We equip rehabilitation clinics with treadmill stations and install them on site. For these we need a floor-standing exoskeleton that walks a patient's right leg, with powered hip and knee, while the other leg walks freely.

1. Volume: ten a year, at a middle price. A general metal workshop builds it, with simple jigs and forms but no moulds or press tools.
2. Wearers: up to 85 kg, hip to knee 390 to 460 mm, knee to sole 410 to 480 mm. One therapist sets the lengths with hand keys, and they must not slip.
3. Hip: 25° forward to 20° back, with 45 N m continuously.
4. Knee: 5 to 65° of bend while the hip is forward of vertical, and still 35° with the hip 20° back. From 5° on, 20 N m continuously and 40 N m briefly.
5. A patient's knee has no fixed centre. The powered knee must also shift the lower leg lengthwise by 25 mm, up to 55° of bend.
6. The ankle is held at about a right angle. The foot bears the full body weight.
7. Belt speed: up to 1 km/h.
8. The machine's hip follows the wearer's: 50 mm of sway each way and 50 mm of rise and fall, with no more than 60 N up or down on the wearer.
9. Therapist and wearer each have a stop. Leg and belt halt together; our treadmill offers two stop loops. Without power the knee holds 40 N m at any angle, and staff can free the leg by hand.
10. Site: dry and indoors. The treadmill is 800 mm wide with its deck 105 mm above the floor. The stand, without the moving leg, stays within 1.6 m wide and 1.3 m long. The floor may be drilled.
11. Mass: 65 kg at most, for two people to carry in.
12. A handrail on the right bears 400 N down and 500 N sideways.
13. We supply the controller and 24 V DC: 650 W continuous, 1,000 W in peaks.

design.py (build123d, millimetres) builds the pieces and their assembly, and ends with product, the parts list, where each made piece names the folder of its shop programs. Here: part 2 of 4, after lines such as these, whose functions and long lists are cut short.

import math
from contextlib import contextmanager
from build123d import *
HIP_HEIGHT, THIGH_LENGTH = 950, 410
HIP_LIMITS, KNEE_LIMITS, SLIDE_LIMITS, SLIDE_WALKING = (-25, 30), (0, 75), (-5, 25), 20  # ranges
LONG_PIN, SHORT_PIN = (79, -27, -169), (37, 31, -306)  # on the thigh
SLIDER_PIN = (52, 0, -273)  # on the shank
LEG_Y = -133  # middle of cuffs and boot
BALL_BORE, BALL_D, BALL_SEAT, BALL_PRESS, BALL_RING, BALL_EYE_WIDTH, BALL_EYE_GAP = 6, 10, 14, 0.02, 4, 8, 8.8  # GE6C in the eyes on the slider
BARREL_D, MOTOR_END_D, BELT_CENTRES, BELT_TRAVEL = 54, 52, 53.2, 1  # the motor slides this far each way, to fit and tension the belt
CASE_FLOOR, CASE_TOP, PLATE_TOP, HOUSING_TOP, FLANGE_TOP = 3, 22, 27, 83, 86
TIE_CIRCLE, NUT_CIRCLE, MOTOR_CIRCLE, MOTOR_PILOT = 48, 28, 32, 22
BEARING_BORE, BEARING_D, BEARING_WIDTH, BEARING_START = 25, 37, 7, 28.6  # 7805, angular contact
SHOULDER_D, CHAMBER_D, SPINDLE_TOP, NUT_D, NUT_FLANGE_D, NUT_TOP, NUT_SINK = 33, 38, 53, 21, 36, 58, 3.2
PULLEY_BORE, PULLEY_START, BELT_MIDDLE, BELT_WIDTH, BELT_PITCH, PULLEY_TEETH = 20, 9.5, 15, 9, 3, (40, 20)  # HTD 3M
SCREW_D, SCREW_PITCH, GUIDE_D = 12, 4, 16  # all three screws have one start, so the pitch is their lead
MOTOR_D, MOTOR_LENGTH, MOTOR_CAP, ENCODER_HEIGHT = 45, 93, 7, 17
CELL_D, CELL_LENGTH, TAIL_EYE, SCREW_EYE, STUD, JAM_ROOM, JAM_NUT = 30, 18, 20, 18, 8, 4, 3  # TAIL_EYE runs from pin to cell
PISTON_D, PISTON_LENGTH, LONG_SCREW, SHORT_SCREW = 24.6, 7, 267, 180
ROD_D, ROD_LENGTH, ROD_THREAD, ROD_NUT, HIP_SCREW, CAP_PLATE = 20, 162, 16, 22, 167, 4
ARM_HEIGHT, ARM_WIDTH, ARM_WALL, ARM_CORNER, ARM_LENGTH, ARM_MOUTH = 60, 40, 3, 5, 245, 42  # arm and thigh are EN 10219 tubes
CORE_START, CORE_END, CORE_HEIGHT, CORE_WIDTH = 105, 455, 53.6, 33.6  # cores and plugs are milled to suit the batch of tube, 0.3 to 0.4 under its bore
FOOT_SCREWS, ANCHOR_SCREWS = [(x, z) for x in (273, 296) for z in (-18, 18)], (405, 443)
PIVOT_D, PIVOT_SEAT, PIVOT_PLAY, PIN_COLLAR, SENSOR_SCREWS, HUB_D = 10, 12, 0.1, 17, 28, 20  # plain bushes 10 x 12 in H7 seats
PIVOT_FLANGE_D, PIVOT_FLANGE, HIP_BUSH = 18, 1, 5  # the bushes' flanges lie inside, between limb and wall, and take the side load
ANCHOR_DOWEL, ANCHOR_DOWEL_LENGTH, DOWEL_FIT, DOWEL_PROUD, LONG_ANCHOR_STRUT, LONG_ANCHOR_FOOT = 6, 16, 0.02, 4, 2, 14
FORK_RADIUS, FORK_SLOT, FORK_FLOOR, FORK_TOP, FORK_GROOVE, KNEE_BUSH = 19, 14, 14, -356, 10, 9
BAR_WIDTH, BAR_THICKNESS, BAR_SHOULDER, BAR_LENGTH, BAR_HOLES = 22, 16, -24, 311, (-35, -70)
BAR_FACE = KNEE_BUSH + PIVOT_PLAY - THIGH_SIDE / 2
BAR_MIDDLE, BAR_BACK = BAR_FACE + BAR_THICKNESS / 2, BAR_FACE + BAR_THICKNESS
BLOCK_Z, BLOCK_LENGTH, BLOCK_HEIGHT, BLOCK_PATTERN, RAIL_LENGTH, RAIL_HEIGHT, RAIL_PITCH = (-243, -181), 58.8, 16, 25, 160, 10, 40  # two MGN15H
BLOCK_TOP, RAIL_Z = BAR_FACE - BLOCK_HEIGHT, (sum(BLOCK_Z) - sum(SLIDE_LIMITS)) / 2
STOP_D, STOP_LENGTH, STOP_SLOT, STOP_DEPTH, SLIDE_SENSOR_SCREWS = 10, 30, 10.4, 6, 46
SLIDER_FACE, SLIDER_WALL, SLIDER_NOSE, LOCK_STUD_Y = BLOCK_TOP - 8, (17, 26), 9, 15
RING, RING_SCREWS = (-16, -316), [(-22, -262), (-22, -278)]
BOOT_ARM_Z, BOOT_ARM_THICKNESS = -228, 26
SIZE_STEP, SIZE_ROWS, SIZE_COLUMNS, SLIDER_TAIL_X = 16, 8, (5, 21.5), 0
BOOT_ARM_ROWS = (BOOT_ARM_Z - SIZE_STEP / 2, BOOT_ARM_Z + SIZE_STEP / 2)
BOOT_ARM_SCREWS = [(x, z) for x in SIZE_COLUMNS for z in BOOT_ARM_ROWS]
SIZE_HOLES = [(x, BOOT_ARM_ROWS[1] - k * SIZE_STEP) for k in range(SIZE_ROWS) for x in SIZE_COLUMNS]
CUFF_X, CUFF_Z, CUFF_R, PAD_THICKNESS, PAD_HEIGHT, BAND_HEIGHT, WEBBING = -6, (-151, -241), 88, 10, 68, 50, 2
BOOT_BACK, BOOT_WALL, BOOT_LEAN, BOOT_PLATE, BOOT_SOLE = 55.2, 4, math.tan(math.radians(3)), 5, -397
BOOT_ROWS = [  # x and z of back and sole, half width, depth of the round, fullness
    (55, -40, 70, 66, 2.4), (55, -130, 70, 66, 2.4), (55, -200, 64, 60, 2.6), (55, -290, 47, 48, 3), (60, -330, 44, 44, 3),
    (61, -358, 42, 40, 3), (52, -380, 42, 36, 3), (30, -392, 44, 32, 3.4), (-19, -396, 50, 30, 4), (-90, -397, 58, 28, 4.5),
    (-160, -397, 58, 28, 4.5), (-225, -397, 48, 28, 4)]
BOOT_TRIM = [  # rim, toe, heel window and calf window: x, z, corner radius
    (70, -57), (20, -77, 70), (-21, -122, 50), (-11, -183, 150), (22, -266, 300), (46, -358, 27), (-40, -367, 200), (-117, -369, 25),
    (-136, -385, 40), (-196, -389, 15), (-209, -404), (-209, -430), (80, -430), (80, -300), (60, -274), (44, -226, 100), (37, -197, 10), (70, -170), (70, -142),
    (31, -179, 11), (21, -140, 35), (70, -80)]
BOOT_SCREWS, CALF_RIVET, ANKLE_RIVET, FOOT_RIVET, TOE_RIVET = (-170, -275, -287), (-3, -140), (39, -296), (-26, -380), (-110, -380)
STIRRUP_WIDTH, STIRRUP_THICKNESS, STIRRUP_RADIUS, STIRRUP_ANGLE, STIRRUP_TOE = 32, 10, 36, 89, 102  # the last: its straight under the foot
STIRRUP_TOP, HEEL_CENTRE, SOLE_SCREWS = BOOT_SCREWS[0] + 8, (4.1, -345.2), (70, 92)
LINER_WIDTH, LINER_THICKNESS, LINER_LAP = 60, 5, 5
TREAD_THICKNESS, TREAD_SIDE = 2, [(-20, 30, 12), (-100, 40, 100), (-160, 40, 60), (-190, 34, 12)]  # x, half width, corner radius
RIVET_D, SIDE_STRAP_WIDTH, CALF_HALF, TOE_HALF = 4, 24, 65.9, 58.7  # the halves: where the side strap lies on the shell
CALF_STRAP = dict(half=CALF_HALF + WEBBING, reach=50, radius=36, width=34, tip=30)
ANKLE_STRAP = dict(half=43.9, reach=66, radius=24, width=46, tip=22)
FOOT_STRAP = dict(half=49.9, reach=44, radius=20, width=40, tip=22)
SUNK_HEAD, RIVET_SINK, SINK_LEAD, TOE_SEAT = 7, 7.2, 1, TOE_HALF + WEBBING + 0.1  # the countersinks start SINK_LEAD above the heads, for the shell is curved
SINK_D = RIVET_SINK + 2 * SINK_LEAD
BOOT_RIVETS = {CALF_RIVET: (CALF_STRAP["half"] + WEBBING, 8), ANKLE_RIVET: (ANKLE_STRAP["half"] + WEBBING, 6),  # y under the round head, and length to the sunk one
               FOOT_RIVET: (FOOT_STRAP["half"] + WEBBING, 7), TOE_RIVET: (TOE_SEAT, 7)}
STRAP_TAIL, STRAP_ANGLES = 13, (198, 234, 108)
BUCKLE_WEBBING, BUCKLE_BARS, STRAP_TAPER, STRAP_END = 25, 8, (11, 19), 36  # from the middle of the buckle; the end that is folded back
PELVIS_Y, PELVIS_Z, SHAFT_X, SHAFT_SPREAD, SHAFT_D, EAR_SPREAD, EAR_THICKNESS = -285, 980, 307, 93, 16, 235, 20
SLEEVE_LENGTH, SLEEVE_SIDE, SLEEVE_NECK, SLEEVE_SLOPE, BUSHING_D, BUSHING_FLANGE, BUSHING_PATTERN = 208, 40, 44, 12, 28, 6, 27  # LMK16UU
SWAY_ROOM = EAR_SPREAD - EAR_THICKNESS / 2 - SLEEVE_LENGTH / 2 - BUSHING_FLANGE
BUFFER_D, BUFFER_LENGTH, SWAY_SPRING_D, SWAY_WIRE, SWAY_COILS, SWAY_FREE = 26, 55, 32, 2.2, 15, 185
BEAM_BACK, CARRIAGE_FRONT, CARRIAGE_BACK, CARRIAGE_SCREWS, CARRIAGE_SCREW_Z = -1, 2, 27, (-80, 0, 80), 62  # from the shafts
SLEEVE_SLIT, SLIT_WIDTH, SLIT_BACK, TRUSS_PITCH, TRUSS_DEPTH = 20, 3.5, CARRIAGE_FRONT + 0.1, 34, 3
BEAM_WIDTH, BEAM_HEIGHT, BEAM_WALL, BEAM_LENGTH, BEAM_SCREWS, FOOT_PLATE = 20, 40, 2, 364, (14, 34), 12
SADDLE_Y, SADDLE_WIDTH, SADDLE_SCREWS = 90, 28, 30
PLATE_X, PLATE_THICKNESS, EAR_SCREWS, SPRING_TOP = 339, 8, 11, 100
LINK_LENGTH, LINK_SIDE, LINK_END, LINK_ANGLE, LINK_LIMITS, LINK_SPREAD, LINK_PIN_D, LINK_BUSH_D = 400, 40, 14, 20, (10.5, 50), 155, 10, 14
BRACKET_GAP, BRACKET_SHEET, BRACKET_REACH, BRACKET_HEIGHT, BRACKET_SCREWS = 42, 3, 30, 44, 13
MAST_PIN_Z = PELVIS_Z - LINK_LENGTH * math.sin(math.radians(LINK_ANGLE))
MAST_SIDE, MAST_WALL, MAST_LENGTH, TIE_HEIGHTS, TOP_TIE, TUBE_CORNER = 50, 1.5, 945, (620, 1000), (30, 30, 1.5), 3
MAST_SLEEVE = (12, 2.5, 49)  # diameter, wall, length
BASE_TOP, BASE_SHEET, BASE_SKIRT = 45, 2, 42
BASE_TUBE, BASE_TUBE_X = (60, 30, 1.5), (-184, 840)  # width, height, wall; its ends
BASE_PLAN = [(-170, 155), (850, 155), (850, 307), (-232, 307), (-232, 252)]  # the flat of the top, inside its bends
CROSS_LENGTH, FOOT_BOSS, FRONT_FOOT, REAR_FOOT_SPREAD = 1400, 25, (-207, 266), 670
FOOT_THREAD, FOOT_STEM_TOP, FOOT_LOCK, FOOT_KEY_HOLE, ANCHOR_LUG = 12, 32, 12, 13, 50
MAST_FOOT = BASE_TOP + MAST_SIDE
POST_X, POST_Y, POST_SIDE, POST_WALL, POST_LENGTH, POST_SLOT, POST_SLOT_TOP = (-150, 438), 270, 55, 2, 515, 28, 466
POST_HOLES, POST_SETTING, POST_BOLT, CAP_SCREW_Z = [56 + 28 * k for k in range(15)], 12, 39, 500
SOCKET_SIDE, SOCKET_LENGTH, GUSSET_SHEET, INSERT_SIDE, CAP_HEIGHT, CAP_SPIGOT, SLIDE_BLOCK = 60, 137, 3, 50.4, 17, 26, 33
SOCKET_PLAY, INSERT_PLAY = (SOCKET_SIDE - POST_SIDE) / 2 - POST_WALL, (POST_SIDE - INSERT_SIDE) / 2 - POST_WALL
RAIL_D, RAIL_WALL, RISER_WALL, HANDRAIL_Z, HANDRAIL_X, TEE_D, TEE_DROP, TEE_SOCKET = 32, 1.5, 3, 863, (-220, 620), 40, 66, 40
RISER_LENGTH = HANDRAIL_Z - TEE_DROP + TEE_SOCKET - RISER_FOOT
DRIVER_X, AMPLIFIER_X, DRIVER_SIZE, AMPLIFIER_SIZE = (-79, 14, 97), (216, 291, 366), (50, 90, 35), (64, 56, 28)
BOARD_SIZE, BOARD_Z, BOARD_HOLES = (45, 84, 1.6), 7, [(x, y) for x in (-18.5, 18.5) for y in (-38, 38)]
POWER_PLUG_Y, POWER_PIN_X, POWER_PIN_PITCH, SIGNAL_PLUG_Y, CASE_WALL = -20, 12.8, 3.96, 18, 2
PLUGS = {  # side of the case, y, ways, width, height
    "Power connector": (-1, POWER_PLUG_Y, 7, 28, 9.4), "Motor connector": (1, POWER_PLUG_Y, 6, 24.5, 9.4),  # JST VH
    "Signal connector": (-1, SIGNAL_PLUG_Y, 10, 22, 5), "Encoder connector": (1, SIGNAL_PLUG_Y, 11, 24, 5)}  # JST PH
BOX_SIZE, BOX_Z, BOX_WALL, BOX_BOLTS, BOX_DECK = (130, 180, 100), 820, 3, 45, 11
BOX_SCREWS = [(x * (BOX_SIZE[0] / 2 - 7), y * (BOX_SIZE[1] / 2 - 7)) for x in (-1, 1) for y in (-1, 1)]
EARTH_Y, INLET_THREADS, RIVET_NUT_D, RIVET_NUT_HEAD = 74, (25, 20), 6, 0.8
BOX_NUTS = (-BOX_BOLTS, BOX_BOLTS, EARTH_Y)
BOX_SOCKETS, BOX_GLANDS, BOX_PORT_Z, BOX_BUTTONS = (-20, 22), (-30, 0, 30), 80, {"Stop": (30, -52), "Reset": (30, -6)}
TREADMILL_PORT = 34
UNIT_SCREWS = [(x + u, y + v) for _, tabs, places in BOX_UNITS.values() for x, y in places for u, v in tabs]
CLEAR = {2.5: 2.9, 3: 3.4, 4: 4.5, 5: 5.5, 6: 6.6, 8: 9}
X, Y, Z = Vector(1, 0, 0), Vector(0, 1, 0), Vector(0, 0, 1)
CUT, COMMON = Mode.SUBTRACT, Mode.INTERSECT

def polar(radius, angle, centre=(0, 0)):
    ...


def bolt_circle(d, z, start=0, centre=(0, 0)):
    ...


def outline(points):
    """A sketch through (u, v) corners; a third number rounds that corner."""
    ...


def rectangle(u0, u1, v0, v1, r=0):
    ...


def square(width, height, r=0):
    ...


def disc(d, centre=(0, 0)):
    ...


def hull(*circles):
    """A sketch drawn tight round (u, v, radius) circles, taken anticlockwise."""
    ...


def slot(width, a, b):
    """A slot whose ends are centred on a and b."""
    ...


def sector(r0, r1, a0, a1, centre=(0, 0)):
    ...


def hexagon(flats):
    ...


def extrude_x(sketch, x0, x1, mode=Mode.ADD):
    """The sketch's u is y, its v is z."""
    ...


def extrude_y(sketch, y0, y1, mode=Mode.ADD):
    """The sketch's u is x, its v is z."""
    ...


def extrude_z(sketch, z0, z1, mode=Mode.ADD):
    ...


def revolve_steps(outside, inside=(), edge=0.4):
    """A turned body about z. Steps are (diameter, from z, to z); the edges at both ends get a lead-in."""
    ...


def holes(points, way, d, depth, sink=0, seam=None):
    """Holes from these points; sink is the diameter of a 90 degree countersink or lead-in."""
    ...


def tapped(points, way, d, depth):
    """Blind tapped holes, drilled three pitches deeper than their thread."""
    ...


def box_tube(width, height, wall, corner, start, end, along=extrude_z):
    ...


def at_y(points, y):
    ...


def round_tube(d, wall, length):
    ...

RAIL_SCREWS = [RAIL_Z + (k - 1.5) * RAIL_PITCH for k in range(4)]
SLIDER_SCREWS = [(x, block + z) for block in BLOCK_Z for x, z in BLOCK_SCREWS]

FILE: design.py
SLIDE_MIDDLE, STOP_TIP = SLIDER_PIN[2] - sum(SLIDE_LIMITS) / 2, BAR_WIDTH / 2 - STOP_DEPTH + 0.5
STOP_SLOT_ENDS = [SLIDER_PIN[2] - end + s * (STOP_SLOT - STOP_D) / 2 for end, s in zip(SLIDE_LIMITS, (-1, 1))]


def make_shank_bar():
    side = BAR_WIDTH / 2
    with BuildPart() as bar:  # the head's front corner meets the fork's floor when the knee is straight
        extrude_y(hull((1 - side, FORK_FLOOR - 1, 1), (4 - side, 4 - BAR_LENGTH, 4), (side - 4, 4 - BAR_LENGTH, 4), (0, 0, side), (0, FORK_FLOOR - 1, 1)), BAR_FACE, BAR_BACK)
        extrude_y(rectangle(-BAR_WIDTH, BAR_WIDTH, BAR_SHOULDER, BAR_WIDTH), -BAR_FACE, BAR_BACK, CUT)  # leaves the tongue for the fork
        extrude_x(slot(STOP_SLOT, *((BAR_MIDDLE, z) for z in STOP_SLOT_ENDS)), side - STOP_DEPTH, side, CUT)  # its ends stop the slide
        holes([(0, -BAR_FACE, 0)], -Y, PIVOT_D + 0.02, BAR_THICKNESS, sink=PIVOT_D + 0.6)
        holes([(-side, 0, 0)], X, 4, side)
        holes([(0, BAR_FACE, z) for z in BAR_HOLES], Y, 4.5, BAR_THICKNESS, sink=7.5)
        tapped([(0, BAR_FACE, z) for z in RAIL_SCREWS], Y, 3, 6)
        tapped([(0, BAR_BACK, SLIDE_MIDDLE + s * SLIDE_SENSOR_SCREWS / 2) for s in (-1, 1)], -Y, 3, 8)
    return bar.part


def make_slider():
    (x, _, z), (inner, outer) = SLIDER_PIN, SLIDER_WALL
    near, far = LONG_PIN[1] + BALL_EYE_GAP / 2, SHORT_PIN[1] - BALL_EYE_GAP / 2
    foot, waist, top = z - SLIDER_NOSE, BOOT_ARM_Z + BOOT_ARM_THICKNESS / 2, BLOCK_Z[1] + BLOCK_PATTERN / 2 + 6
    tail, wall_top = SIZE_HOLES[-1][1] - 6, BLOCK_Z[0] + 2
    in_wall = [(u, v) for u, v in SIZE_HOLES if u > inner and v < wall_top]
    with BuildPart() as slider:  # its wall runs on as a rib behind the size holes
        extrude_y(outline([(-29, foot, 2), (SLIDER_TAIL_X, foot, 10.5), (SLIDER_TAIL_X, tail, 2), (outer, tail), (outer, waist), (inner, top, 3), (-inner, top, 3),
                           (-inner, waist, 10.5), (-29, BLOCK_Z[0], 2)]), SLIDER_FACE, BLOCK_TOP)
        extrude_y(outline([(inner, tail), (outer, tail), (outer, foot, 10.5), (x + SLIDER_NOSE, foot, 4), (x + SLIDER_NOSE, z + SLIDER_NOSE, 4), (outer, z + SLIDER_NOSE, 10.5),
                           (outer, wall_top), (inner, wall_top)]), near, far)
        holes([(x, near, z)], Y, BALL_BORE, far - near, sink=BALL_BORE + 0.6)
        holes([(x + SLIDER_NOSE, LOCK_STUD_Y, z)], -X, 5, SLIDER_NOSE)
        holes([(inner, BAR_MIDDLE, z)], X, STOP_D - DOWEL_FIT, STOP_TIP + STOP_LENGTH - inner, sink=STOP_D + 0.6)
        holes([(inner, LOCK_STUD_Y, z)], X, 6.1, 3)  # the slide sensor's magnet
        holes(at_y(SLIDER_SCREWS, SLIDER_FACE), Y, 6.2, 3.5)
        holes(at_y(SLIDER_SCREWS, SLIDER_FACE), Y, CLEAR[3], BLOCK_TOP - SLIDER_FACE)
        holes(at_y([at for at in SIZE_HOLES if at not in in_wall], SLIDER_FACE), Y, 5, BLOCK_TOP - SLIDER_FACE)
        tapped(at_y(in_wall, SLIDER_FACE), Y, 5, 9)
        holes(at_y(RING_SCREWS, SLIDER_FACE), Y, 3, BLOCK_TOP - SLIDER_FACE)
    return slider.part


def make_ring_plate():
    x, z = RING
    with BuildPart() as plate:
        extrude_y(rectangle(x - 13, x + 13, z, BOOT_ARM_Z - BOOT_ARM_THICKNESS / 2 - 1, 2), SLIDER_FACE - 3, SLIDER_FACE)
        extrude_y(disc(31, RING), SLIDER_FACE - 3, SLIDER_FACE)
        holes([(x, SLIDER_FACE, z)], -Y, 22, 3)
        holes(at_y(RING_SCREWS + [(-22, -294), (-14, -270), (-14, -286)], SLIDER_FACE), -Y, CLEAR[3], 3)
    return plate.part


BOOT_ARM_NEAR, BOOT_ARM_BACK, BOOT_ARM_BOLTS = SLIDER_FACE - 38, BOOT_BACK + BOOT_PLATE + 12, [(LEG_Y + y, z) for y in (-9, 9) for z in BOOT_ARM_ROWS]


def make_boot_arm():
    face = BOOT_BACK + BOOT_PLATE
    with BuildPart() as arm:  # reaches round the long actuator to the back of the calf
        extrude_z(outline([(SLIDER_TAIL_X, SLIDER_FACE), (26, SLIDER_FACE), (26, -57, 6.5), (BOOT_ARM_BACK, -57, 16), (BOOT_ARM_BACK, LEG_Y - 16, 3), (face, LEG_Y - 16),
                           (face, BOOT_ARM_NEAR, 10), (SLIDER_TAIL_X, BOOT_ARM_NEAR)]), BOOT_ARM_Z - BOOT_ARM_THICKNESS / 2, BOOT_ARM_Z + BOOT_ARM_THICKNESS / 2)
        holes(at_y(BOOT_ARM_SCREWS, BOOT_ARM_NEAR), Y, CLEAR[5], SLIDER_FACE - BOOT_ARM_NEAR)
        holes([(face, y, z) for y, z in BOOT_ARM_BOLTS], X, 4, BOOT_ARM_BACK - face)
    return arm.part


def make_boot_plate():
    with BuildPart() as plate:
        extrude_x(rectangle(LEG_Y - 16, LEG_Y + 16, BOOT_SCREWS[2] - 8, BOOT_SCREWS[0] + 8, 6), BOOT_BACK, BOOT_BACK + BOOT_PLATE)
        holes([(BOOT_BACK, y, z) for y, z in BOOT_ARM_BOLTS], X, CLEAR[4], BOOT_PLATE, sink=9.4)
        holes([(BOOT_BACK, LEG_Y, z) for z in BOOT_SCREWS], X, CLEAR[4], BOOT_PLATE)
    return plate.part


# The straight under the foot: from the end of the heel's bend, x toward the toe, z down, at the stirrup's upper face.
SOLE_PLANE = Plane(at_y([polar(STIRRUP_RADIUS, -STIRRUP_ANGLE, HEEL_CENTRE)], 0)[0], x_dir=at_y([polar(1, -STIRRUP_ANGLE - 90)], 0)[0], z_dir=at_y([polar(1, -STIRRUP_ANGLE)], 0)[0])
STIRRUP_FACE = HEEL_CENTRE[0] + STIRRUP_RADIUS
SOLE_HEADS = [SOLE_PLANE.from_local_coords((s, 0, STIRRUP_THICKNESS + BOOT_WALL + 0.2)) for s in SOLE_SCREWS]


def round_heel(radius, thickness, lap=0):
    """A sketch of a strip that runs down the calf, round the heel at this inside radius, and along the sole."""
    bend = lambda r: [polar(r, -STIRRUP_ANGLE * f, HEEL_CENTRE) for f in (0, 0.5, 1)]
    ends = lambda r: [(HEEL_CENTRE[0] + r, STIRRUP_TOP + lap), polar(STIRRUP_TOE + lap, -STIRRUP_ANGLE - 90, bend(r)[2])]
    edges = [Edge.make_line(a, b) for a, b in zip(ends(radius), ends(radius + thickness))]
    for r in (radius, radius + thickness):
        edges += [Edge.make_line(ends(r)[0], bend(r)[0]), Edge.make_three_point_arc(*bend(r)), Edge.make_line(bend(r)[2], ends(r)[1])]
    return Face(Wire(edges))


def make_stirrup():
    with BuildPart() as stirrup:
        extrude_y(round_heel(STIRRUP_RADIUS, STIRRUP_THICKNESS), -STIRRUP_WIDTH / 2, STIRRUP_WIDTH / 2)
        holes([(STIRRUP_FACE, 0, z) for z in BOOT_SCREWS], X, 4, STIRRUP_THICKNESS)
        holes([SOLE_PLANE.from_local_coords((s, 0, 0)) for s in SOLE_SCREWS], SOLE_PLANE.z_dir, 4, STIRRUP_THICKNESS)
    return stirrup.part


def make_boot_liner():
    with BuildPart() as liner:
        extrude_y(round_heel(STIRRUP_RADIUS - LINER_THICKNESS, LINER_THICKNESS, LINER_LAP), -LINER_WIDTH / 2, LINER_WIDTH / 2)
    return liner.part


def make_sole_tread():
    with BuildPart() as tread:
        extrude_z(outline(TREAD_SIDE + [(x, -y, r) for x, y, r in TREAD_SIDE[::-1]]), BOOT_SOLE - TREAD_THICKNESS, BOOT_SOLE)
    return tread.part


# The shell is drawn as it lies on its forming tool: x from the calf's top to the toe, z toward the heel.
BOOT_PLANE = Plane((0, 0, 0), x_dir=(-1, 0, -1), z_dir=(1, 0, -1))


def on_tool(x, z):
    return ((-x - z) / math.sqrt(2), (x - z) / math.sqrt(2))


def boot_row(u):
    """Crown height, half width, depth of the round and fullness at u, on curves that never overshoot the rows."""
    rows = [(on_tool(x, z)[0], x, *rest) for x, z, *rest in BOOT_ROWS]
    rates = [[(q - p) / (b[0] - a[0]) for p, q in zip(a[1:], b[1:])] for a, b in zip(rows, rows[1:])]
    slopes = [rates[0], *([2 * p * q / (p + q) if p * q > 0 else 0 for p, q in zip(a, b)] for a, b in zip(rates, rates[1:])), rates[-1]]
    k = min(max(sum(row[0] <= u for row in rows) - 1, 0), len(rates) - 1)
    h = rows[k + 1][0] - rows[k][0]
    t = (u - rows[k][0]) / h
    x, *rest = [(1 + 2 * t) * (1 - t) ** 2 * a + t * (1 - t) ** 2 * h * p + t * t * (3 - 2 * t) * b + t * t * (t - 1) * h * q
                for a, b, p, q in zip(rows[k][1:], rows[k + 1][1:], slopes[k], slopes[k + 1])]
    return (u + math.sqrt(2) * x, *rest)


def boot_point(u, angle):
    """On the shell's outside: angle runs over the crown from one side to the other."""
    top, half, depth, n = boot_row(u)
    c, s = polar(1, angle)
    scale = (abs(c) ** n + abs(s) ** n) ** (-1 / n)
    return Vector(u, (half - BOOT_LEAN * depth * s * scale) * c * scale, top - depth + depth * s * scale)


def boot_body(wall, base):
    """The solid under the shell's outside, or with wall the room inside it."""
    first, last, sections = on_tool(*BOOT_ROWS[0][:2])[0], on_tool(*BOOT_ROWS[-1][:2])[0], []
    for k in range(36):
        u, crown = first + (last - first) * k / 35, []
        for angle in (180 * j / 16 for j in range(17)):
            outward = (boot_point(u, angle + 0.1) - boot_point(u, angle - 0.1)).cross(X).normalized()
            flare = (boot_point(u + 0.5, angle) - boot_point(u - 0.5, angle)).dot(outward)
            crown.append(boot_point(u, angle) - outward * wall * math.hypot(1, flare))
        feet = [p + Vector(0, side * BOOT_LEAN, -1) * (p.Z - base) for p, side in ((crown[0], 1), (crown[-1], -1))]
        sections.append(Wire([Edge.make_line(feet[0], crown[0]), Edge.make_spline(crown, [Vector(0, -BOOT_LEAN, 1), Vector(0, -BOOT_LEAN, -1)]),
                              Edge.make_line(crown[-1], feet[1]), Edge.make_line(feet[1], feet[0])]))
    return Solid.make_loft(sections)


def sunk_heads(side):
    """Where the rivets' countersunk heads lie in the shell, flush with its inside or just under it."""
    return [Vector(on_tool(*at)[0], side * (seat - length), on_tool(*at)[1]) for at, (seat, length) in BOOT_RIVETS.items()]


def sole_holes():
    """The heads of the screws under the sole, and the way into the shell."""
    return [BOOT_PLANE.to_local_coords(head) for head in SOLE_HEADS], BOOT_PLANE.to_local_coords(-SOLE_PLANE.z_dir)


def boot_trim():
    return outline([(*on_tool(*p[:2]), *p[2:]) for p in BOOT_TRIM])


def make_boot_shell():
    with BuildPart() as shell:
        extrude_y(boot_trim(), -80, 80)
        add(boot_body(0, -10), mode=COMMON, clean=False)
        add(boot_body(BOOT_WALL, -12), mode=CUT, clean=False)
        for s in (-1, 1):
            mouths = [head - SINK_LEAD * s * Y for head in sunk_heads(s)]
            holes(mouths, s * Y, RIVET_D + 0.2, 20, sink=SINK_D, seam=-X)
            holes(mouths, -s * Y, SINK_D, 5, seam=-X)
        heads, inward = sole_holes()
        holes([head - SINK_LEAD * inward for head in heads], inward, CLEAR[4], 10, sink=9.4 + 2 * SINK_LEAD, seam=Y)
        holes(at_y([on_tool(BOOT_BACK + 2, z) for z in BOOT_SCREWS], 0), (1, 0, -1), CLEAR[4], 10)
    return shell.part


SIDE_STRAP_LENGTH = round(math.dist((*CALF_RIVET, CALF_HALF), (*TOE_RIVET, TOE_HALF)), 1)


def make_side_strap():
    with BuildPart() as strap:
        extrude_z(rectangle(-STRAP_TAIL, SIDE_STRAP_LENGTH + 9, -SIDE_STRAP_WIDTH / 2, SIDE_STRAP_WIDTH / 2, 2), 0, WEBBING)
        holes([(0, 0, 0), (SIDE_STRAP_LENGTH, 0, 0)], Z, RIVET_D + 0.2, WEBBING)
    return strap.part


def make_strap_tab():
    with BuildPart() as tab:  # the strap's folded-back hook-and-loop end, which sets its length, drawn as a tab sewn on
        extrude_z(rectangle(140, SIDE_STRAP_LENGTH - 22, -SIDE_STRAP_WIDTH / 2 - 1, SIDE_STRAP_WIDTH / 2 + 1, 3), 0, WEBBING)
    return tab.part


def arched_strap(half, reach, radius, width, tip):
    """One half of a strap: riveted at x = 0 to a side of the shell, it arches over to x = reach and folds back round a bar of the buckle."""
    u = lambda grow, start: outline([(start, -half - grow), (reach - WEBBING + grow, -half - grow, radius + grow),
                                     (reach - WEBBING + grow, half + grow, radius + grow), (start, half + grow)])
    bend, narrow = reach - WEBBING - radius, BUCKLE_WEBBING / 2
    with BuildPart() as strap:
        extrude_z(u(WEBBING, -STRAP_TAIL), -width / 2, width / 2)
        extrude_z(u(0, -2 * STRAP_TAIL), -width / 2, width / 2, CUT)
        for s in (1, -1):
            extrude_y(outline([(-STRAP_TAIL, s * tip / 2), (0, s * tip / 2), (bend, s * width / 2), (bend, s * width), (-STRAP_TAIL, s * width)]), -2 * half, 2 * half, CUT)
            extrude_x(outline([(0, s * narrow), (STRAP_TAPER[0], s * narrow), (STRAP_TAPER[1], s * width / 2), (STRAP_TAPER[1], s * width), (0, s * width)]), bend, reach, CUT)
        extrude_x(rectangle(-2 * half, BUCKLE_BARS, -width, width), -2 * STRAP_TAIL, 2 * reach, CUT)
        extrude_z(sector(WEBBING, 2 * WEBBING, 180, 360, (reach + WEBBING, BUCKLE_BARS)), -narrow, narrow)
        extrude_z(rectangle(reach + 2 * WEBBING, reach + 3 * WEBBING, BUCKLE_BARS, BUCKLE_BARS + STRAP_END), -narrow, narrow)
        holes([(0, 0, 0)], Y, RIVET_D + 0.2, 2 * half)
    return strap.part


def make_calf_strap():
    return arched_strap(**CALF_STRAP)


def make_ankle_strap():
    return arched_strap(**ANKLE_STRAP)


def make_foot_strap():
    return arched_strap(**FOOT_STRAP)


def make_sole_patch():
    with BuildPart() as patch:  # weldable hook tape for an insole
        extrude_z(square(30, 40, 2), 0, 1)
    return patch.part


# ================================================================ pelvic carrier, about the plane of its shafts and its middle
BEAM_X = SHAFT_X + BEAM_BACK - BEAM_WIDTH / 2
FOOT_FACE = -CORE_WIDTH / 2 - FOOT_PLATE
BUSHING_SCREWS = [(x * BUSHING_PATTERN / 2, z * BUSHING_PATTERN / 2) for x in (-1, 1) for z in (-1, 1)]


def make_beam_foot():
    z, plug = PELVIS_Z - HIP_HEIGHT, (BEAM_WIDTH / 2 - BEAM_WALL - 0.15, BEAM_HEIGHT / 2 - BEAM_WALL - 0.15)
    nose = ARM_LENGTH + 2
    with BuildPart() as foot:  # drawn about the hip pin, like the arm
        extrude_y(outline([(nose, -27), (BEAM_X + 14, -27, 6), (BEAM_X + 14, z + 22, 6), (BEAM_X - 13, z + 22, 6), (BEAM_X - 13, 27, 10.5), (nose, 27)]), FOOT_FACE, -CORE_WIDTH / 2)
        extrude_y(rectangle(BEAM_X - plug[0], BEAM_X + plug[0], z - plug[1], z + plug[1], 2), FOOT_FACE - 44, FOOT_FACE)
        extrude_z(outline([(nose, FOOT_FACE + 1), (nose, FOOT_FACE - 7, 6), (nose + 12, FOOT_FACE - 7, 6), (nose + 18, FOOT_FACE, 6.5), (nose + 22, FOOT_FACE),
                           (nose + 22, FOOT_FACE + 1)]), -27, 27)  # the upright knuckle is solid
        extrude_y(slot(7, *((FOOT_SCREWS[0][0], s * 8) for s in (-1, 1))), FOOT_FACE, FOOT_FACE + 4, CUT)
        tapped(at_y(FOOT_SCREWS, -CORE_WIDTH / 2), -Y, 6, 13)
        holes([(BEAM_X - plug[0], FOOT_FACE - s, z) for s in BEAM_SCREWS], X, 5, 2 * plug[0])
    return foot.part


def make_lateral_beam():
    with BuildPart() as beam:
        box_tube(BEAM_WIDTH, BEAM_HEIGHT, BEAM_WALL, BEAM_WALL, -BEAM_LENGTH, 0, extrude_y)
        holes([(-BEAM_WIDTH / 2, -s, 0) for s in BEAM_SCREWS], X, CLEAR[5], BEAM_WIDTH)
    return beam.part


def make_beam_saddle():
    front = -BEAM_WIDTH - 7
    with BuildPart() as saddle:  # stands 0.5 short of the carriage plate, so that its screws clamp the beam
        extrude_y(outline([(-0.5, -42), (-0.5, 42), (front + 10, 42), (front, 24), (front, -24), (front + 10, -42)]), -SADDLE_WIDTH / 2, SADDLE_WIDTH / 2)
        extrude_y(rectangle(-BEAM_WIDTH, 0, -BEAM_HEIGHT / 2 - 0.1, BEAM_HEIGHT / 2 + 0.1), -SADDLE_WIDTH / 2, SADDLE_WIDTH / 2, CUT)
        holes([(front, 0, s * SADDLE_SCREWS) for s in (-1, 1)], X, 11, 12.5)
        holes([(front, 0, s * SADDLE_SCREWS) for s in (-1, 1)], X, CLEAR[6], -front)
        holes([(front, 0, 0)], X, 5, -front - BEAM_WIDTH)
    return saddle.part


def carriage_windows(x0, x1):
    for s in (-1, 1):
        extrude_x(rectangle(s * 40 - 35, s * 40 + 35, -39, 39, 9), x0, x1, CUT)


def make_carriage_plate():
    with BuildPart() as plate:
        extrude_x(square(SLEEVE_LENGTH, 2 * (SHAFT_SPREAD - SLEEVE_SLIT) - 1), BEAM_BACK, CARRIAGE_FRONT)
        carriage_windows(BEAM_BACK, CARRIAGE_FRONT)
        holes([(BEAM_BACK, y * SADDLE_Y, z * SADDLE_SCREWS) for y in (-1, 1) for z in (-1, 1)], X, CLEAR[6], CARRIAGE_FRONT - BEAM_BACK)
    return plate.part

def make_carriage():
    half, ledge, step = SLEEVE_LENGTH / 2, SLEEVE_SIDE / 2, SHAFT_SPREAD - SLEEVE_NECK
    with BuildPart() as carriage:
        extrude_y(rectangle(CARRIAGE_FRONT, CARRIAGE_BACK, -step, step), -half, half)
        extrude_y(rectangle(ledge, CARRIAGE_BACK, -CARRIAGE_SCREW_Z - 9, CARRIAGE_SCREW_Z + 9), -half, half)
        carriage_windows(CARRIAGE_FRONT, CARRIAGE_BACK)
        for s in (-1, 1):
            extrude_y(rectangle(CARRIAGE_FRONT + 4, CARRIAGE_BACK - 4, -18, 18, 5.5), *sorted((s * half, s * (half - 24))), CUT)
        tapped([(CARRIAGE_FRONT, y * SADDLE_Y, z * SADDLE_SCREWS) for y in (-1, 1) for z in (-1, 1)], X, 6, 14.5)
        holes([(ledge, y, s * CARRIAGE_SCREW_Z) for y in CARRIAGE_SCREWS for s in (-1, 1)], X, CLEAR[5], CARRIAGE_BACK - ledge)
    return carriage.part


SLOPE_PLANE = Plane(((SLEEVE_SLOPE - SLEEVE_SIDE) / 2, 0, (SLEEVE_SIDE / 2 + SLEEVE_NECK) / 2), x_dir=Y, z_dir=(SLEEVE_SIDE / 2 - SLEEVE_NECK, 0, SLEEVE_SLOPE))


def make_bearing_sleeve():
    half, side = SLEEVE_LENGTH / 2, SLEEVE_SIDE / 2
    with BuildPart() as sleeve:
        extrude_y(outline([(-side, -side), (side, -side), (side, SLEEVE_NECK), (SLEEVE_SLOPE - side, SLEEVE_NECK), (-side, side)]), -half, half)
        extrude_y(rectangle(SLIT_BACK - SLIT_WIDTH, SLIT_BACK, SLEEVE_SLIT, SLEEVE_NECK), -half, half, CUT)
        for k in range(-2, 3):  # a truss of triangular pockets in the slope
            u, v = k * TRUSS_PITCH, 11 * (-1) ** k
            extrude(SLOPE_PLANE * outline([(u - 28, v, 2.7), (u + 28, v, 2.7), (u, -v, 2.7)]), amount=TRUSS_DEPTH, dir=-SLOPE_PLANE.z_dir, mode=CUT)
        holes([(0, -half, 0)], Y, 22, SLEEVE_LENGTH)
        for s in (-1, 1):
            holes([(0, s * half, 0)], -s * Y, BUSHING_D + 0.2, 32)
            tapped(at_y(BUSHING_SCREWS, s * half), -s * Y, 4, 11.5)
        tapped([(SLEEVE_SIDE / 2, y, SHAFT_SPREAD - CARRIAGE_SCREW_Z) for y in CARRIAGE_SCREWS], -X, 5, 11)
    return sleeve.part


def make_shaft_ear():
    foot, half = PLATE_X - SHAFT_X, EAR_THICKNESS / 2
    with BuildPart() as ear:
        extrude_y(outline([(foot, -20), (foot, 20), (-16, 15, 14), (-16, -15, 14)]), -half, half)
        holes([(0, -half, 0)], Y, SHAFT_D + 0.02, EAR_THICKNESS, sink=SHAFT_D + 1)
        tapped([(foot, 0, s * EAR_SCREWS) for s in (-1, 1)], -X, 6, 14)
        holes([(-16, 0, 0)], X, 5, 16)
    return ear.part


PLATE_BRACKETS = [(y * EAR_SPREAD, z * LINK_SPREAD) for z in (-1, 1) for y in (1, -1)] + [(0, SPRING_TOP)]


def make_back_plate():
    quarter = [(130, 73, 20), (315, 73, 8), (310, 190, 10), (190, 190, 14), (90, 142, 30)]
    side = [(y, -z, r) for y, z, r in quarter[::-1]] + quarter
    with BuildPart() as plate:
        extrude_x(outline(side + [(-y, z, r) for y, z, r in side[::-1]]), 0, PLATE_THICKNESS)
        extrude_x(square(170, 120, 20), 0, PLATE_THICKNESS, CUT)
        holes([(0, y * EAR_SPREAD, z * SHAFT_SPREAD + s * EAR_SCREWS) for y in (-1, 1) for z in (-1, 1) for s in (-1, 1)], X, CLEAR[6], PLATE_THICKNESS)
        holes([(0, y, z + s * BRACKET_SCREWS) for y, z in PLATE_BRACKETS[:-1] for s in (-1, 1)], X, CLEAR[6], PLATE_THICKNESS)
        holes([(0, 0, SPRING_TOP + s * BRACKET_SCREWS) for s in (-1, 1)], X, 6, PLATE_THICKNESS)
    return plate.part


def make_sway_spring():
    return round_tube(SWAY_SPRING_D, SWAY_WIRE, SWAY_ROOM)


# ================================================================ stand
def make_link_bracket():
    t, half, top = BRACKET_SHEET, BRACKET_GAP / 2, BRACKET_HEIGHT / 2
    with BuildPart() as bracket:
        extrude_z(outline([(0, -half - t, 2 * t), (60, -half - t), (60, half + t), (0, half + t, 2 * t)]), -top, top)
        extrude_z(outline([(t, -half, t), (70, -half), (70, half), (t, half, t)]), -top, top, CUT)
        extrude_y(outline([(0, -top), (BRACKET_REACH + 16, -top, 20), (BRACKET_REACH + 16, top, 20), (0, top)]), -30, 30, COMMON)
        holes([(BRACKET_REACH, -30, 0)], Y, LINK_PIN_D + 0.2, 60)
        holes([(0, 0, s * BRACKET_SCREWS) for s in (-1, 1)], X, CLEAR[6], t)
    return bracket.part


def make_lift_link():
    with BuildPart() as link:
        box_tube(LINK_SIDE, LINK_SIDE, 2, 2, -LINK_END, LINK_LENGTH + LINK_END, extrude_x)
        holes(at_y([(0, 0), (LINK_LENGTH, 0)], -LINK_SIDE / 2), Y, LINK_BUSH_D, LINK_SIDE, sink=LINK_BUSH_D + 0.8)
    return link.part


def make_link_bush():
    half = BRACKET_GAP / 2 - 0.25
    with BuildPart() as bush:  # pressed in up to its flange
        revolve_steps([(LINK_BUSH_D + 4, -half, -LINK_SIDE / 2), (LINK_BUSH_D + 0.08, -LINK_SIDE / 2, half)], [(LINK_PIN_D + 0.1, -half, half)], 0.3)
    return bush.part


def make_spring_spacer():
    with BuildPart() as spacer:
        revolve_steps([(LINK_BUSH_D, 0, 15.6)], [(LINK_PIN_D + 0.1, 0, 15.6)])
    return spacer.part


def base_edges(side):
    """The bend lines round the top of a base beam, anticlockwise, each 2 short of its corners."""
    plan = [Vector(x, side * y) for x, y in BASE_PLAN[::side]]
    return [(a + (b - a).normalized() * 2, b - (b - a).normalized() * 2) for a, b in zip(plan, plan[1:] + plan[:1])]


def base_beam():
    t = BASE_SHEET
    skirt = outline([(0, 0), (2 * t, 0, 2 * t), (2 * t, -BASE_SKIRT), (t, -BASE_SKIRT), (t, -t, t), (0, -t)])
    with BuildPart() as beam:
        extrude_z(outline([(p.X, p.Y) for edge in base_edges(1) for p in edge]), -t, 0)
        for a, b in base_edges(1):
            along = (b - a).normalized()
            extrude(Plane(a, x_dir=along.cross(Z), z_dir=-along) * skirt, amount=(b - a).length, dir=along)
        holes([(*FRONT_FOOT, 0)], -Z, FOOT_KEY_HOLE, t)
    return beam.part


def make_far_base_beam():
    return base_beam()


def make_near_base_beam():
    with BuildPart() as beam:
        add(base_beam().mirror(Plane.XZ))
    return beam.part


def make_foot_boss():
    with BuildPart() as boss:  # its flange is welded under a beam
        revolve_steps([(22, -FOOT_BOSS, -4), (32, -4, 0)])
        holes([(0, 0, 0)], -Z, FOOT_THREAD, FOOT_BOSS)
    return boss.part


def make_cross_beam():
    with BuildPart() as beam:  # as wide as the masts, so that their walls stand on its walls
        box_tube(MAST_SIDE, MAST_SIDE, MAST_WALL, TUBE_CORNER, -CROSS_LENGTH / 2, CROSS_LENGTH / 2, extrude_y)
        holes([(0, s * REAR_FOOT_SPREAD, MAST_SIDE / 2) for s in (-1, 1)], -Z, FOOT_KEY_HOLE, MAST_SIDE)
    return beam.part


def make_base_tube():
    with BuildPart() as tube:  # under the posts: the open channel alone would twist when the handrail is pushed
        box_tube(*BASE_TUBE, TUBE_CORNER, *BASE_TUBE_X, extrude_x)
    return tube.part


MAST_BOLTS = [round(MAST_PIN_Z - MAST_FOOT + z * LINK_SPREAD + s * BRACKET_SCREWS, 1) for z in (-1, 1) for s in (-1, 1)]


def bracket_holes(heights):
    holes([(-MAST_SIDE / 2, 0, z) for z in heights], X, CLEAR[6], MAST_WALL)
    holes([(MAST_SIDE / 2, 0, z) for z in heights], -X, MAST_SLEEVE[0] + 0.2, MAST_WALL)


def make_mast():
    with BuildPart() as mast:
        box_tube(MAST_SIDE, MAST_SIDE, MAST_WALL, TUBE_CORNER, 0, MAST_LENGTH)
        bracket_holes(MAST_BOLTS)
        holes([(0, MAST_SIDE / 2, BOX_Z - MAST_FOOT - y) for y in BOX_NUTS], -Y, RIVET_NUT_D, MAST_WALL)
    return mast.part


def make_mast_tie():
    half = EAR_SPREAD - MAST_SIDE / 2
    with BuildPart() as tie:
        box_tube(MAST_SIDE, MAST_SIDE, MAST_WALL, TUBE_CORNER, -half, half, extrude_y)
        bracket_holes((-BRACKET_SCREWS, BRACKET_SCREWS))
    return tie.part


def make_top_tie():
    half = EAR_SPREAD - MAST_SIDE / 2
    with BuildPart() as tie:
        box_tube(*TOP_TIE, TUBE_CORNER, -half, half, extrude_y)
    return tie.part


def make_mast_sleeve():
    return round_tube(*MAST_SLEEVE)


def make_post_socket():
    with BuildPart() as socket:
        box_tube(SOCKET_SIDE, SOCKET_SIDE, POST_WALL, TUBE_CORNER, 0, SOCKET_LENGTH)
        holes([(-SOCKET_PLAY, -SOCKET_SIDE / 2, POST_BOLT)], Y, 7, POST_WALL)
        holes([(-SOCKET_SIDE / 2, -SOCKET_PLAY, POST_HOLES[1])], X, 7, SOCKET_SIDE)
    return socket.part


def make_socket_gusset():
    with BuildPart() as gusset:
        extrude_x(outline([(-66, 0), (-16, 0), (-16, 72, 3), (-32, 72, 3), (-66, 48, 4)]), 0, GUSSET_SHEET)
    return gusset.part


def make_post():
    half = POST_SIDE / 2
    with BuildPart() as post:
        box_tube(POST_SIDE, POST_SIDE, POST_WALL, TUBE_CORNER, 0, POST_LENGTH)
        extrude_y(rectangle(-POST_SLOT / 2, POST_SLOT / 2, -POST_SLOT, POST_SLOT_TOP, POST_SLOT / 2), -half, POST_WALL - half, CUT)
        holes([(-half, 0, z) for z in (*POST_HOLES, CAP_SCREW_Z)], X, CLEAR[6], POST_SIDE)
    return post.part


def make_post_cap():
    with BuildPart() as cap:
        extrude_z(square(POST_SIDE, POST_SIDE), 0, CAP_HEIGHT)
        chamfer(cap.edges().group_by(Axis.Z)[-1], 6)
        extrude_z(square(INSERT_SIDE, INSERT_SIDE, 3), -CAP_SPIGOT, 0)
        holes([(0, 0, CAP_HEIGHT)], -Z, RAIL_D + 0.4, CAP_HEIGHT + CAP_SPIGOT)
        holes([(-INSERT_SIDE / 2, 0, CAP_SCREW_Z - POST_LENGTH)], X, 6, INSERT_SIDE)
    return cap.part


def make_slide_block():
    half, tongue = INSERT_SIDE / 2, POST_SLOT / 2 - 0.4
    with BuildPart() as block:
        extrude_z(outline([(-half, -half, 3), (-tongue, -half), (-tongue, -half - 4, 1), (tongue, -half - 4, 1), (tongue, -half), (half, -half, 3),
                           (half, half, 3), (-half, half, 3)]), -SLIDE_BLOCK / 2, SLIDE_BLOCK / 2)
        holes([(0, 0, SLIDE_BLOCK / 2)], -Z, RAIL_D + 0.4, SLIDE_BLOCK)
        holes([(-half, 0, 0)], X, CLEAR[6], INSERT_SIDE)
    return block.part


def make_post_plug():
    half, tongue, (low, high) = INSERT_SIDE / 2, POST_SLOT / 2 - 0.6, (POST_BOLT - 9, POST_HOLES[1] + 9)
    with BuildPart() as plug:  # its bolt and its stud draw the post into a corner of its socket
        extrude_z(square(INSERT_SIDE, INSERT_SIDE, 3), low, high)
        extrude_z(rectangle(-tongue, tongue, -half - POST_WALL, -half), low, high)
        holes([(2, 2, high)], -Z, 25, high - low)
        holes([(0, -half - POST_WALL, POST_BOLT)], Y, 6, half)
        holes([(-half, 0, POST_HOLES[1])], X, 6, half)
        holes([(half, 0, POST_HOLES[1])], -X, CLEAR[6], half)
    return plug.part


def make_riser():
    with BuildPart() as riser:
        add(round_tube(RAIL_D, RISER_WALL, RISER_LENGTH))
        holes([(-RAIL_D / 2, 0, 15)], X, CLEAR[6], RAIL_D)
    return riser.part


def make_handrail():
    return round_tube(RAIL_D, RAIL_WALL, HANDRAIL_X[1] - HANDRAIL_X[0])


def make_rail_tee():
    with BuildPart() as tee:
        revolve_steps([(TEE_D, -TEE_DROP, 24)], [(RAIL_D + 0.3, -TEE_DROP, TEE_SOCKET - TEE_DROP), (0, TEE_SOCKET - TEE_DROP, 24)], 0.6)
        holes([(-TEE_D / 2, 0, 0)], X, RAIL_D + 0.3, TEE_D)
        holes([(0, 0, 24)], -Z, 6, 24)
        holes([(0, TEE_D / 2, 20 - TEE_DROP)], -Y, 4, TEE_D / 2)
    return tee.part


# ================================================================ electrics
BOARD_TOP = BOARD_Z + BOARD_SIZE[2]


def make_driver_board():
    with BuildPart() as board:
        extrude_z(square(*BOARD_SIZE[:2], 2), 0, BOARD_SIZE[2])
        holes([(x, y, 0) for x, y in BOARD_HOLES], Z, 3.2, BOARD_SIZE[2])
        for side, y, ways, *_ in (PLUGS["Power connector"], PLUGS["Motor connector"]):
            holes([(side * POWER_PIN_X, y + (k - (ways - 1) / 2) * POWER_PIN_PITCH, 0) for k in range(ways)], Z, 1.7, BOARD_SIZE[2])
    return board.part


def make_driver_base():
    width, length, _ = DRIVER_SIZE
    with BuildPart() as base:
        extrude_z(square(width, length, 3), 0, BOARD_Z)
        extrude_z(square(width - 2 * CASE_WALL, length - 2 * CASE_WALL, 1), CASE_WALL, BOARD_Z, CUT)
        for x, y in BOARD_HOLES:
            extrude_z(rectangle(*sorted((0.8 * x, 1.25 * x)), *sorted((0.9 * y, 1.14 * y))), CASE_WALL, BOARD_Z)
        holes([(x, y, 0) for x, y in BOARD_HOLES], Z, 6.2, 2.6)
        holes([(x, y, 0) for x, y in BOARD_HOLES], Z, 3.2, BOARD_Z)
    return base.part


def make_driver_cover():
    width, length, top = DRIVER_SIZE
    with BuildPart() as cover:
        extrude_z(square(width, length, 3), BOARD_Z, top)
        extrude_z(square(width - 2 * CASE_WALL, length - 2 * CASE_WALL, 1), BOARD_Z, top - CASE_WALL, CUT)
        for x, y in BOARD_HOLES:
            extrude_z(rectangle(*sorted((0.8 * x, 1.25 * x)), *sorted((0.9 * y, 1.14 * y))), BOARD_TOP, top - CASE_WALL)
        holes([(x, y, BOARD_TOP) for x, y in BOARD_HOLES], Z, 2.3, 11)
        for side, y, _, wide, high in PLUGS.values():
            extrude_x(rectangle(y - wide / 2 - 0.5, y + wide / 2 + 0.5, 0, BOARD_TOP + high + 0.5), *sorted((0, side * width)), CUT)
        for k in range(6):  # vents in both ends
            for low, high in ((16, 23), (26, 31)):
                extrude_y(rectangle(4.8 * k - 13, 4.8 * k - 11, low, high), -length, length, CUT)
    return cover.part


def make_junction_box():
    width, length, top = BOX_SIZE
    with BuildPart() as box:
        extrude_z(square(width, length, 6), 0, top)
        extrude_z(square(width - 2 * BOX_WALL, length - 2 * BOX_WALL, 3), BOX_WALL, top, CUT)
        for x, y in BOX_SCREWS:
            extrude_z(square(10.6, 10.6, 1).moved(Pos(x, y)), BOX_WALL, top)
        holes([(x, y, top) for x, y in BOX_SCREWS], -Z, 2.3, 12)
        holes([(0, y, 0) for y in BOX_NUTS], Z, CLEAR[4], BOX_WALL)
        holes([(0, y, 0) for y in BOX_NUTS], Z, 10, 1)  # clear the heads of the rivet nuts
        holes([(0, EARTH_Y, 0)], Z, 10, BOX_WALL)  # the earth screw clamps metal to metal
        for x, y in UNIT_SCREWS:
            extrude_z(disc(9, (x, y)), BOX_WALL, BOX_DECK)
            holes([(x, y, BOX_DECK)], -Z, 2.3, 9.5)
        for x, d in zip(BOX_SOCKETS, INLET_THREADS):
            holes([(x, length / 2, BOX_PORT_Z)], -Y, d + 0.4, BOX_WALL)
        holes([(-width / 2, y, BOX_PORT_Z) for y in BOX_GLANDS], X, 16.4, BOX_WALL)
        holes([(width / 2, TREADMILL_PORT, BOX_PORT_Z)], -X, 16.4, BOX_WALL)
    return box.part


def make_junction_lid():
    with BuildPart() as lid:
        extrude_z(square(*BOX_SIZE[:2], 6), 0, BOX_WALL)
        holes([(x, y, 0) for x, y in BOX_SCREWS], Z, 3.3, BOX_WALL)
        holes([(*at, 0) for at in BOX_BUTTONS.values()], Z, 22.5, BOX_WALL)  # 22 mm panel buttons, IEC 60947-5-1
    return lid.part


# ================================================================ bought parts, to their catalogue sizes
KEY = {2.5: 2, 3: 2.5, 4: 3, 5: 4, 6: 5, 12: 10}
FLATS = {4: 7, 5: 8, 6: 10}


def make_screw(standard, d, length):
    cap, button, pan = {2.5: 4.5, 3: 5.5, 4: 7, 5: 8.5, 6: 10}, {3: 5.7, 4: 7.6, 5: 9.5, 6: 10.5}, {2: (4, 1.6), 2.9: (5.5, 2.4), 3: (5.6, 2.4), 4: (8, 3.1), 5: (9.5, 3.7)}
    tip = [(0, -length), (0.38 * d, -length), (d / 2, 0.12 * d - length)]
    if standard == "ISO4762":
        head = [(d / 2, 0), (cap[d] / 2, 0), (cap[d] / 2, 0.9 * d), (0.45 * cap[d], d), (0, d)]
    elif standard == "ISO7380":
        head = [(d / 2, 0), (button[d] / 2, 0), (button[d] / 2, 0.12 * d), (0.4 * d, 0.55 * d), (0, 0.55 * d)]
    elif standard in ("ISO7045", "TAPPING"):
        head = [(d / 2, 0), (pan[d][0] / 2, 0), (pan[d][0] / 2, pan[d][1], 0.55 * pan[d][1]), (0, pan[d][1])]
    elif standard == "ISO10642":
        head = [(d / 2, -0.62 * d), (1.12 * d, 0), (0, 0)]
    else:
        head = [(d / 2, 0), (0, 0)]
    top = head[-1][1]
    with BuildPart() as screw:
        revolve(Plane.XZ * outline(tip + head), Axis.Z)
        if standard == "ISO4017":
            extrude_z(hexagon(FLATS[d]), 0, 0.67 * d)
        elif standard in ("ISO7045", "TAPPING"):
            extrude_z(square(d, 0.2 * d), top - 0.45 * d, top, CUT)
            extrude_z(square(0.2 * d, d), top - 0.45 * d, top, CUT)
        elif standard != "ROD":
            extrude_z(hexagon({"ISO4762": KEY[d], "ISO4026": d / 2}.get(standard, 0.8 * KEY[d])), top - 0.42 * d, top, CUT)
    return screw.part


def make_nut(d, flats, height):
    with BuildPart() as nut:
        extrude_z(hexagon(flats), 0, height)
        holes([(0, 0, 0)], Z, d, height)
    return nut.part


def make_lock_nut():
    with BuildPart() as nut:
        add(make_nut(6, FLATS[6], 5.2))
        revolve_steps([(9.4, 5.2, 7)], [(6, 5.2, 7)], 0)  # the collar that holds the nylon ring
    return nut.part


def make_clip(groove, outside, thickness):
    with BuildPart() as clip:
        extrude_z(disc(outside), 0, thickness)
        extrude_z(disc(groove), 0, thickness, CUT)
        extrude_z(outline([(0, -0.42 * groove), (outside, -0.55 * groove), (outside, 0.55 * groove), (0, 0.42 * groove)]), 0, thickness, CUT)
    return clip.part


def make_rivet(grip):
    with BuildPart() as rivet:
        revolve(Plane.XZ * outline([(0, 2.4), (3.5, 2.4, 2.3), (3.5, 0), (2, 0), (2, -grip), (3.5, -grip), (3.5, -grip - 2.4, 2.3), (0, -grip - 2.4)]), Axis.Z)
    return rivet.part


def make_sunk_rivet(length):
    r, sunk = RIVET_D / 2, SUNK_HEAD / 2
    with BuildPart() as rivet:  # as set
        revolve(Plane.XZ * outline([(0, 2.4), (3.5, 2.4, 2.3), (3.5, 0), (r, 0), (r, sunk - r - length), (sunk, -length), (0, -length)]), Axis.Z)
    return rivet.part


def make_round(outside, inside=(), edge=0.0):
    with BuildPart() as part:
        revolve_steps(outside, inside, edge)
    return part.part


def make_inner_ring(bore, race, width):
    return make_round([(race, 0, width)], [(bore, 0, width)])


def make_outer_ring(race, d, width):
    return make_round([(d, 0, width)], [(d - 3, 0, 0.4), (race + 0.1, 0.4, width - 0.4), (d - 3, width - 0.4, width)])


def make_pivot_bush(length):
    """Oversize as sold; the bore as pressed."""
    return make_round([(PIVOT_FLANGE_D, 0, PIVOT_FLANGE), (PIVOT_SEAT + 0.06, PIVOT_FLANGE, length)], [(PIVOT_D + 0.05, 0, length)], 0.2)


def make_joint_ball():
    with BuildPart() as ball:
        Sphere(BALL_D / 2)
        extrude_z(disc(BALL_SEAT), -BALL_BORE / 2, BALL_BORE / 2, COMMON)
        holes([(0, 0, -BALL_D)], Z, BALL_BORE, 2 * BALL_D)
    return ball.part


def make_joint_ring():
    with BuildPart() as ring:
        extrude_z(disc(BALL_SEAT), -BALL_RING / 2, BALL_RING / 2)
        Sphere(BALL_D / 2 + 0.02, mode=CUT)
    return ring.part


def make_rivet_nut():  # its upset bulb is left off
    return make_round([(RIVET_NUT_D, -10, 0), (9, 0, RIVET_NUT_HEAD)], [(4, -10, -4), (4.4, -4, RIVET_NUT_HEAD)])


def make_tube_cap():
    inside = MAST_SIDE - 2 * MAST_WALL
    with BuildPart() as cap:  # its ribs are left off
        extrude_z(square(MAST_SIDE, MAST_SIDE, TUBE_CORNER), 0, 3)
        extrude_z(square(inside + 0.08, inside + 0.08, 1.2), -12, 0)
        extrude_z(square(inside - 5, inside - 5, 1), -12, 0, CUT)
    return cap.part


def foot_pad(lug, inset, z0, z1):
    extrude_z(hull((0, 0, 25 - inset), (lug, 0, 13 - inset)) if lug else disc(40 - 2 * inset), z0, z1)
    if lug:
        holes([(lug, 0, z0)], Z, 11, z1 - z0)


def make_foot(lug):
    with BuildPart() as foot:
        foot_pad(lug, 0, 3, 8)
        extrude_z(disc(FOOT_THREAD), 8, FOOT_STEM_TOP)
        extrude_z(hexagon(6), FOOT_STEM_TOP - 6, FOOT_STEM_TOP, CUT)
    return foot.part


def make_foot_sole(lug):
    with BuildPart() as sole:
        foot_pad(lug, 1, 0, 3)
    return sole.part


def make_ball_screw(length, front, tail):
    """Shoulder to shoulder from z = 0; front and tail are the turned ends, as diameter and length."""
    r, edges = SCREW_D / 2, []
    grooves = [4 + k * SCREW_PITCH for k in range(int((length - 6) / SCREW_PITCH))]
    points = [(0, -front[1]), (front[0] / 2, -front[1]), (front[0] / 2, 0), (r, 0)]
    for z in grooves:  # the track is drawn as rings
        points += [(r, z - 1.2), (r - 1.9, z, 0.8), (r, z + 1.2)]
    points += [(r, length), (tail[0] / 2, length), (tail[0] / 2, length + tail[1]), (0, length + tail[1])]
    with BuildPart() as screw:
        revolve(Plane.XZ * outline(points), Axis.Z)
    return screw.part


def make_flanged_ball_nut():
    with BuildPart() as nut:
        revolve_steps([(NUT_D - 0.04, 32, SPINDLE_TOP), (NUT_FLANGE_D, SPINDLE_TOP, NUT_TOP)], [(SCREW_D + 0.06, 32, NUT_TOP)])
        holes(bolt_circle(NUT_CIRCLE, NUT_TOP), -Z, CLEAR[3], NUT_TOP - SPINDLE_TOP)
        holes(bolt_circle(NUT_CIRCLE, NUT_TOP), -Z, 6, NUT_SINK)  # the heads lie flush, out of the piston's way
    return nut.part


def make_rod_ball_nut():
    return make_round([(22, -ROD_NUT, 0), (ROD_THREAD, 0, PISTON_LENGTH + 9)], [(SCREW_D + 0.06, -ROD_NUT, PISTON_LENGTH + 9)], 0.4)


def pulley_d(teeth):
    return teeth * BELT_PITCH / math.pi - 0.76


def pulley_grooves(teeth, z0, z1):
    holes([(*polar(pulley_d(teeth) / 2 - 0.3, 360 * (k + 0.5) / teeth), z0) for k in range(teeth)], Z, 1.8, z1 - z0)


def make_spindle_pulley():
    top = 2 * BELT_MIDDLE - PULLEY_START
    with BuildPart() as pulley:
        revolve_steps([(pulley_d(PULLEY_TEETH[0]), PULLEY_START, top), (28, top, BEARING_START)], [(PULLEY_BORE, PULLEY_START, BEARING_START)], 0)
        pulley_grooves(PULLEY_TEETH[0], PULLEY_START, top)
        holes([(-20, 0, BELT_MIDDLE)], X, 4, 20)
    return pulley.part


def make_motor_pulley():
    with BuildPart() as pulley:
        revolve_steps([(15, 3.8, 9), (23, 9, 10), (pulley_d(PULLEY_TEETH[1]), 10, 20), (23, 20, 21)], [(6, 3.8, 21)], 0)
        pulley_grooves(PULLEY_TEETH[1], 10, 20)
        holes([(10, 0, 6.4)], -X, 3, 10)
    return pulley.part


def make_belt():
    loop = lambda grow: hull((0, 0, pulley_d(PULLEY_TEETH[0]) / 2 + grow), (BELT_CENTRES, 0, pulley_d(PULLEY_TEETH[1]) / 2 + grow))
    with BuildPart() as belt:  # its teeth are left off
        extrude_z(loop(1.3), BELT_MIDDLE - BELT_WIDTH / 2, BELT_MIDDLE + BELT_WIDTH / 2)
        extrude_z(loop(0.02), 0, CASE_TOP, CUT)
    return belt.part


MOTOR_TOP = PLATE_TOP + MOTOR_LENGTH
ENCODER_FOOT, ENCODER_SCREWS = MOTOR_TOP + MOTOR_CAP, [(0, -10), (0, 10)]


def make_motor():
    with BuildPart() as motor:
        revolve_steps([(MOTOR_PILOT - 0.05, PLATE_TOP - 2, PLATE_TOP), (MOTOR_D, PLATE_TOP, MOTOR_TOP)],
                      [(6.06, PLATE_TOP - 2, 40), (12.4, 40, 50), (0, 50, MOTOR_TOP)], 0.3)
        holes(bolt_circle(MOTOR_CIRCLE, PLATE_TOP), Z, 3, 7)
    return motor.part


def make_motor_shaft():
    with BuildPart() as shaft:
        revolve_steps([(6, 4, 40.1), (12, 40.1, 49.9)], edge=0.3)
        extrude_z(rectangle(2.5, 4, -3, 3), 4, 18, CUT)
    return shaft.part


def make_motor_end_cap():
    with BuildPart() as cap:
        revolve_steps([(MOTOR_D, MOTOR_TOP, ENCODER_FOOT)], edge=0.8)
        extrude_z(rectangle(17, 21, -5, 5, 1), ENCODER_FOOT, ENCODER_FOOT + 14)  # keyed plug of winding and brake, with its cable clamp
        holes([(x, y, ENCODER_FOOT) for x, y in ENCODER_SCREWS], -Z, 2.5, 5)
    return cap.part


def make_brake_lever():
    r = MOTOR_D / 2
    with BuildPart() as lever:  # lies along the can; flipped up past centre, it holds the brake open without power
        extrude_y(outline([(r, MOTOR_TOP - 2), (r, MOTOR_TOP - 12), (r + 3, MOTOR_TOP - 14), (r + 3, MOTOR_TOP - 40, 1), (r + 6, MOTOR_TOP - 40, 1), (r + 6, MOTOR_TOP - 2, 3)]), -4, 4)
    return lever.part


def make_encoder():
    top = ENCODER_FOOT + ENCODER_HEIGHT
    with BuildPart() as encoder:
        extrude_z(outline([(15, -15, 12), (15, 15, 12), (-20, 15, 2), (-20, -15, 2)]), ENCODER_FOOT, top)
        holes([(x, y, top) for x, y in ENCODER_SCREWS], -Z, 5, 4)
        holes([(x, y, top) for x, y in ENCODER_SCREWS], -Z, 2.8, ENCODER_HEIGHT)
    return encoder.part


def make_spindle_nut():
    with BuildPart() as nut:
        revolve_steps([(32, 3.5, PULLEY_START)], [(PULLEY_BORE, 3.5, PULLEY_START)])
        for k in range(4):
            extrude_z(rectangle(14, 17, -2, 2).rotate(Axis.Z, 90 * k), 3, PULLEY_START, CUT)
    return nut.part


def make_load_cell():
    with BuildPart() as cell:
        revolve_steps([(6, -STUD, 0), (14, 0, 1.5), (CELL_D, 1.5, CELL_LENGTH - 1.5), (14, CELL_LENGTH - 1.5, CELL_LENGTH), (6, CELL_LENGTH, CELL_LENGTH + JAM_ROOM + STUD)])
        extrude_x(hexagon(8).moved(Pos(0, 8)), 12, 21)
        extrude_x(disc(6, (0, 8)), 21, 26)
    return cell.part
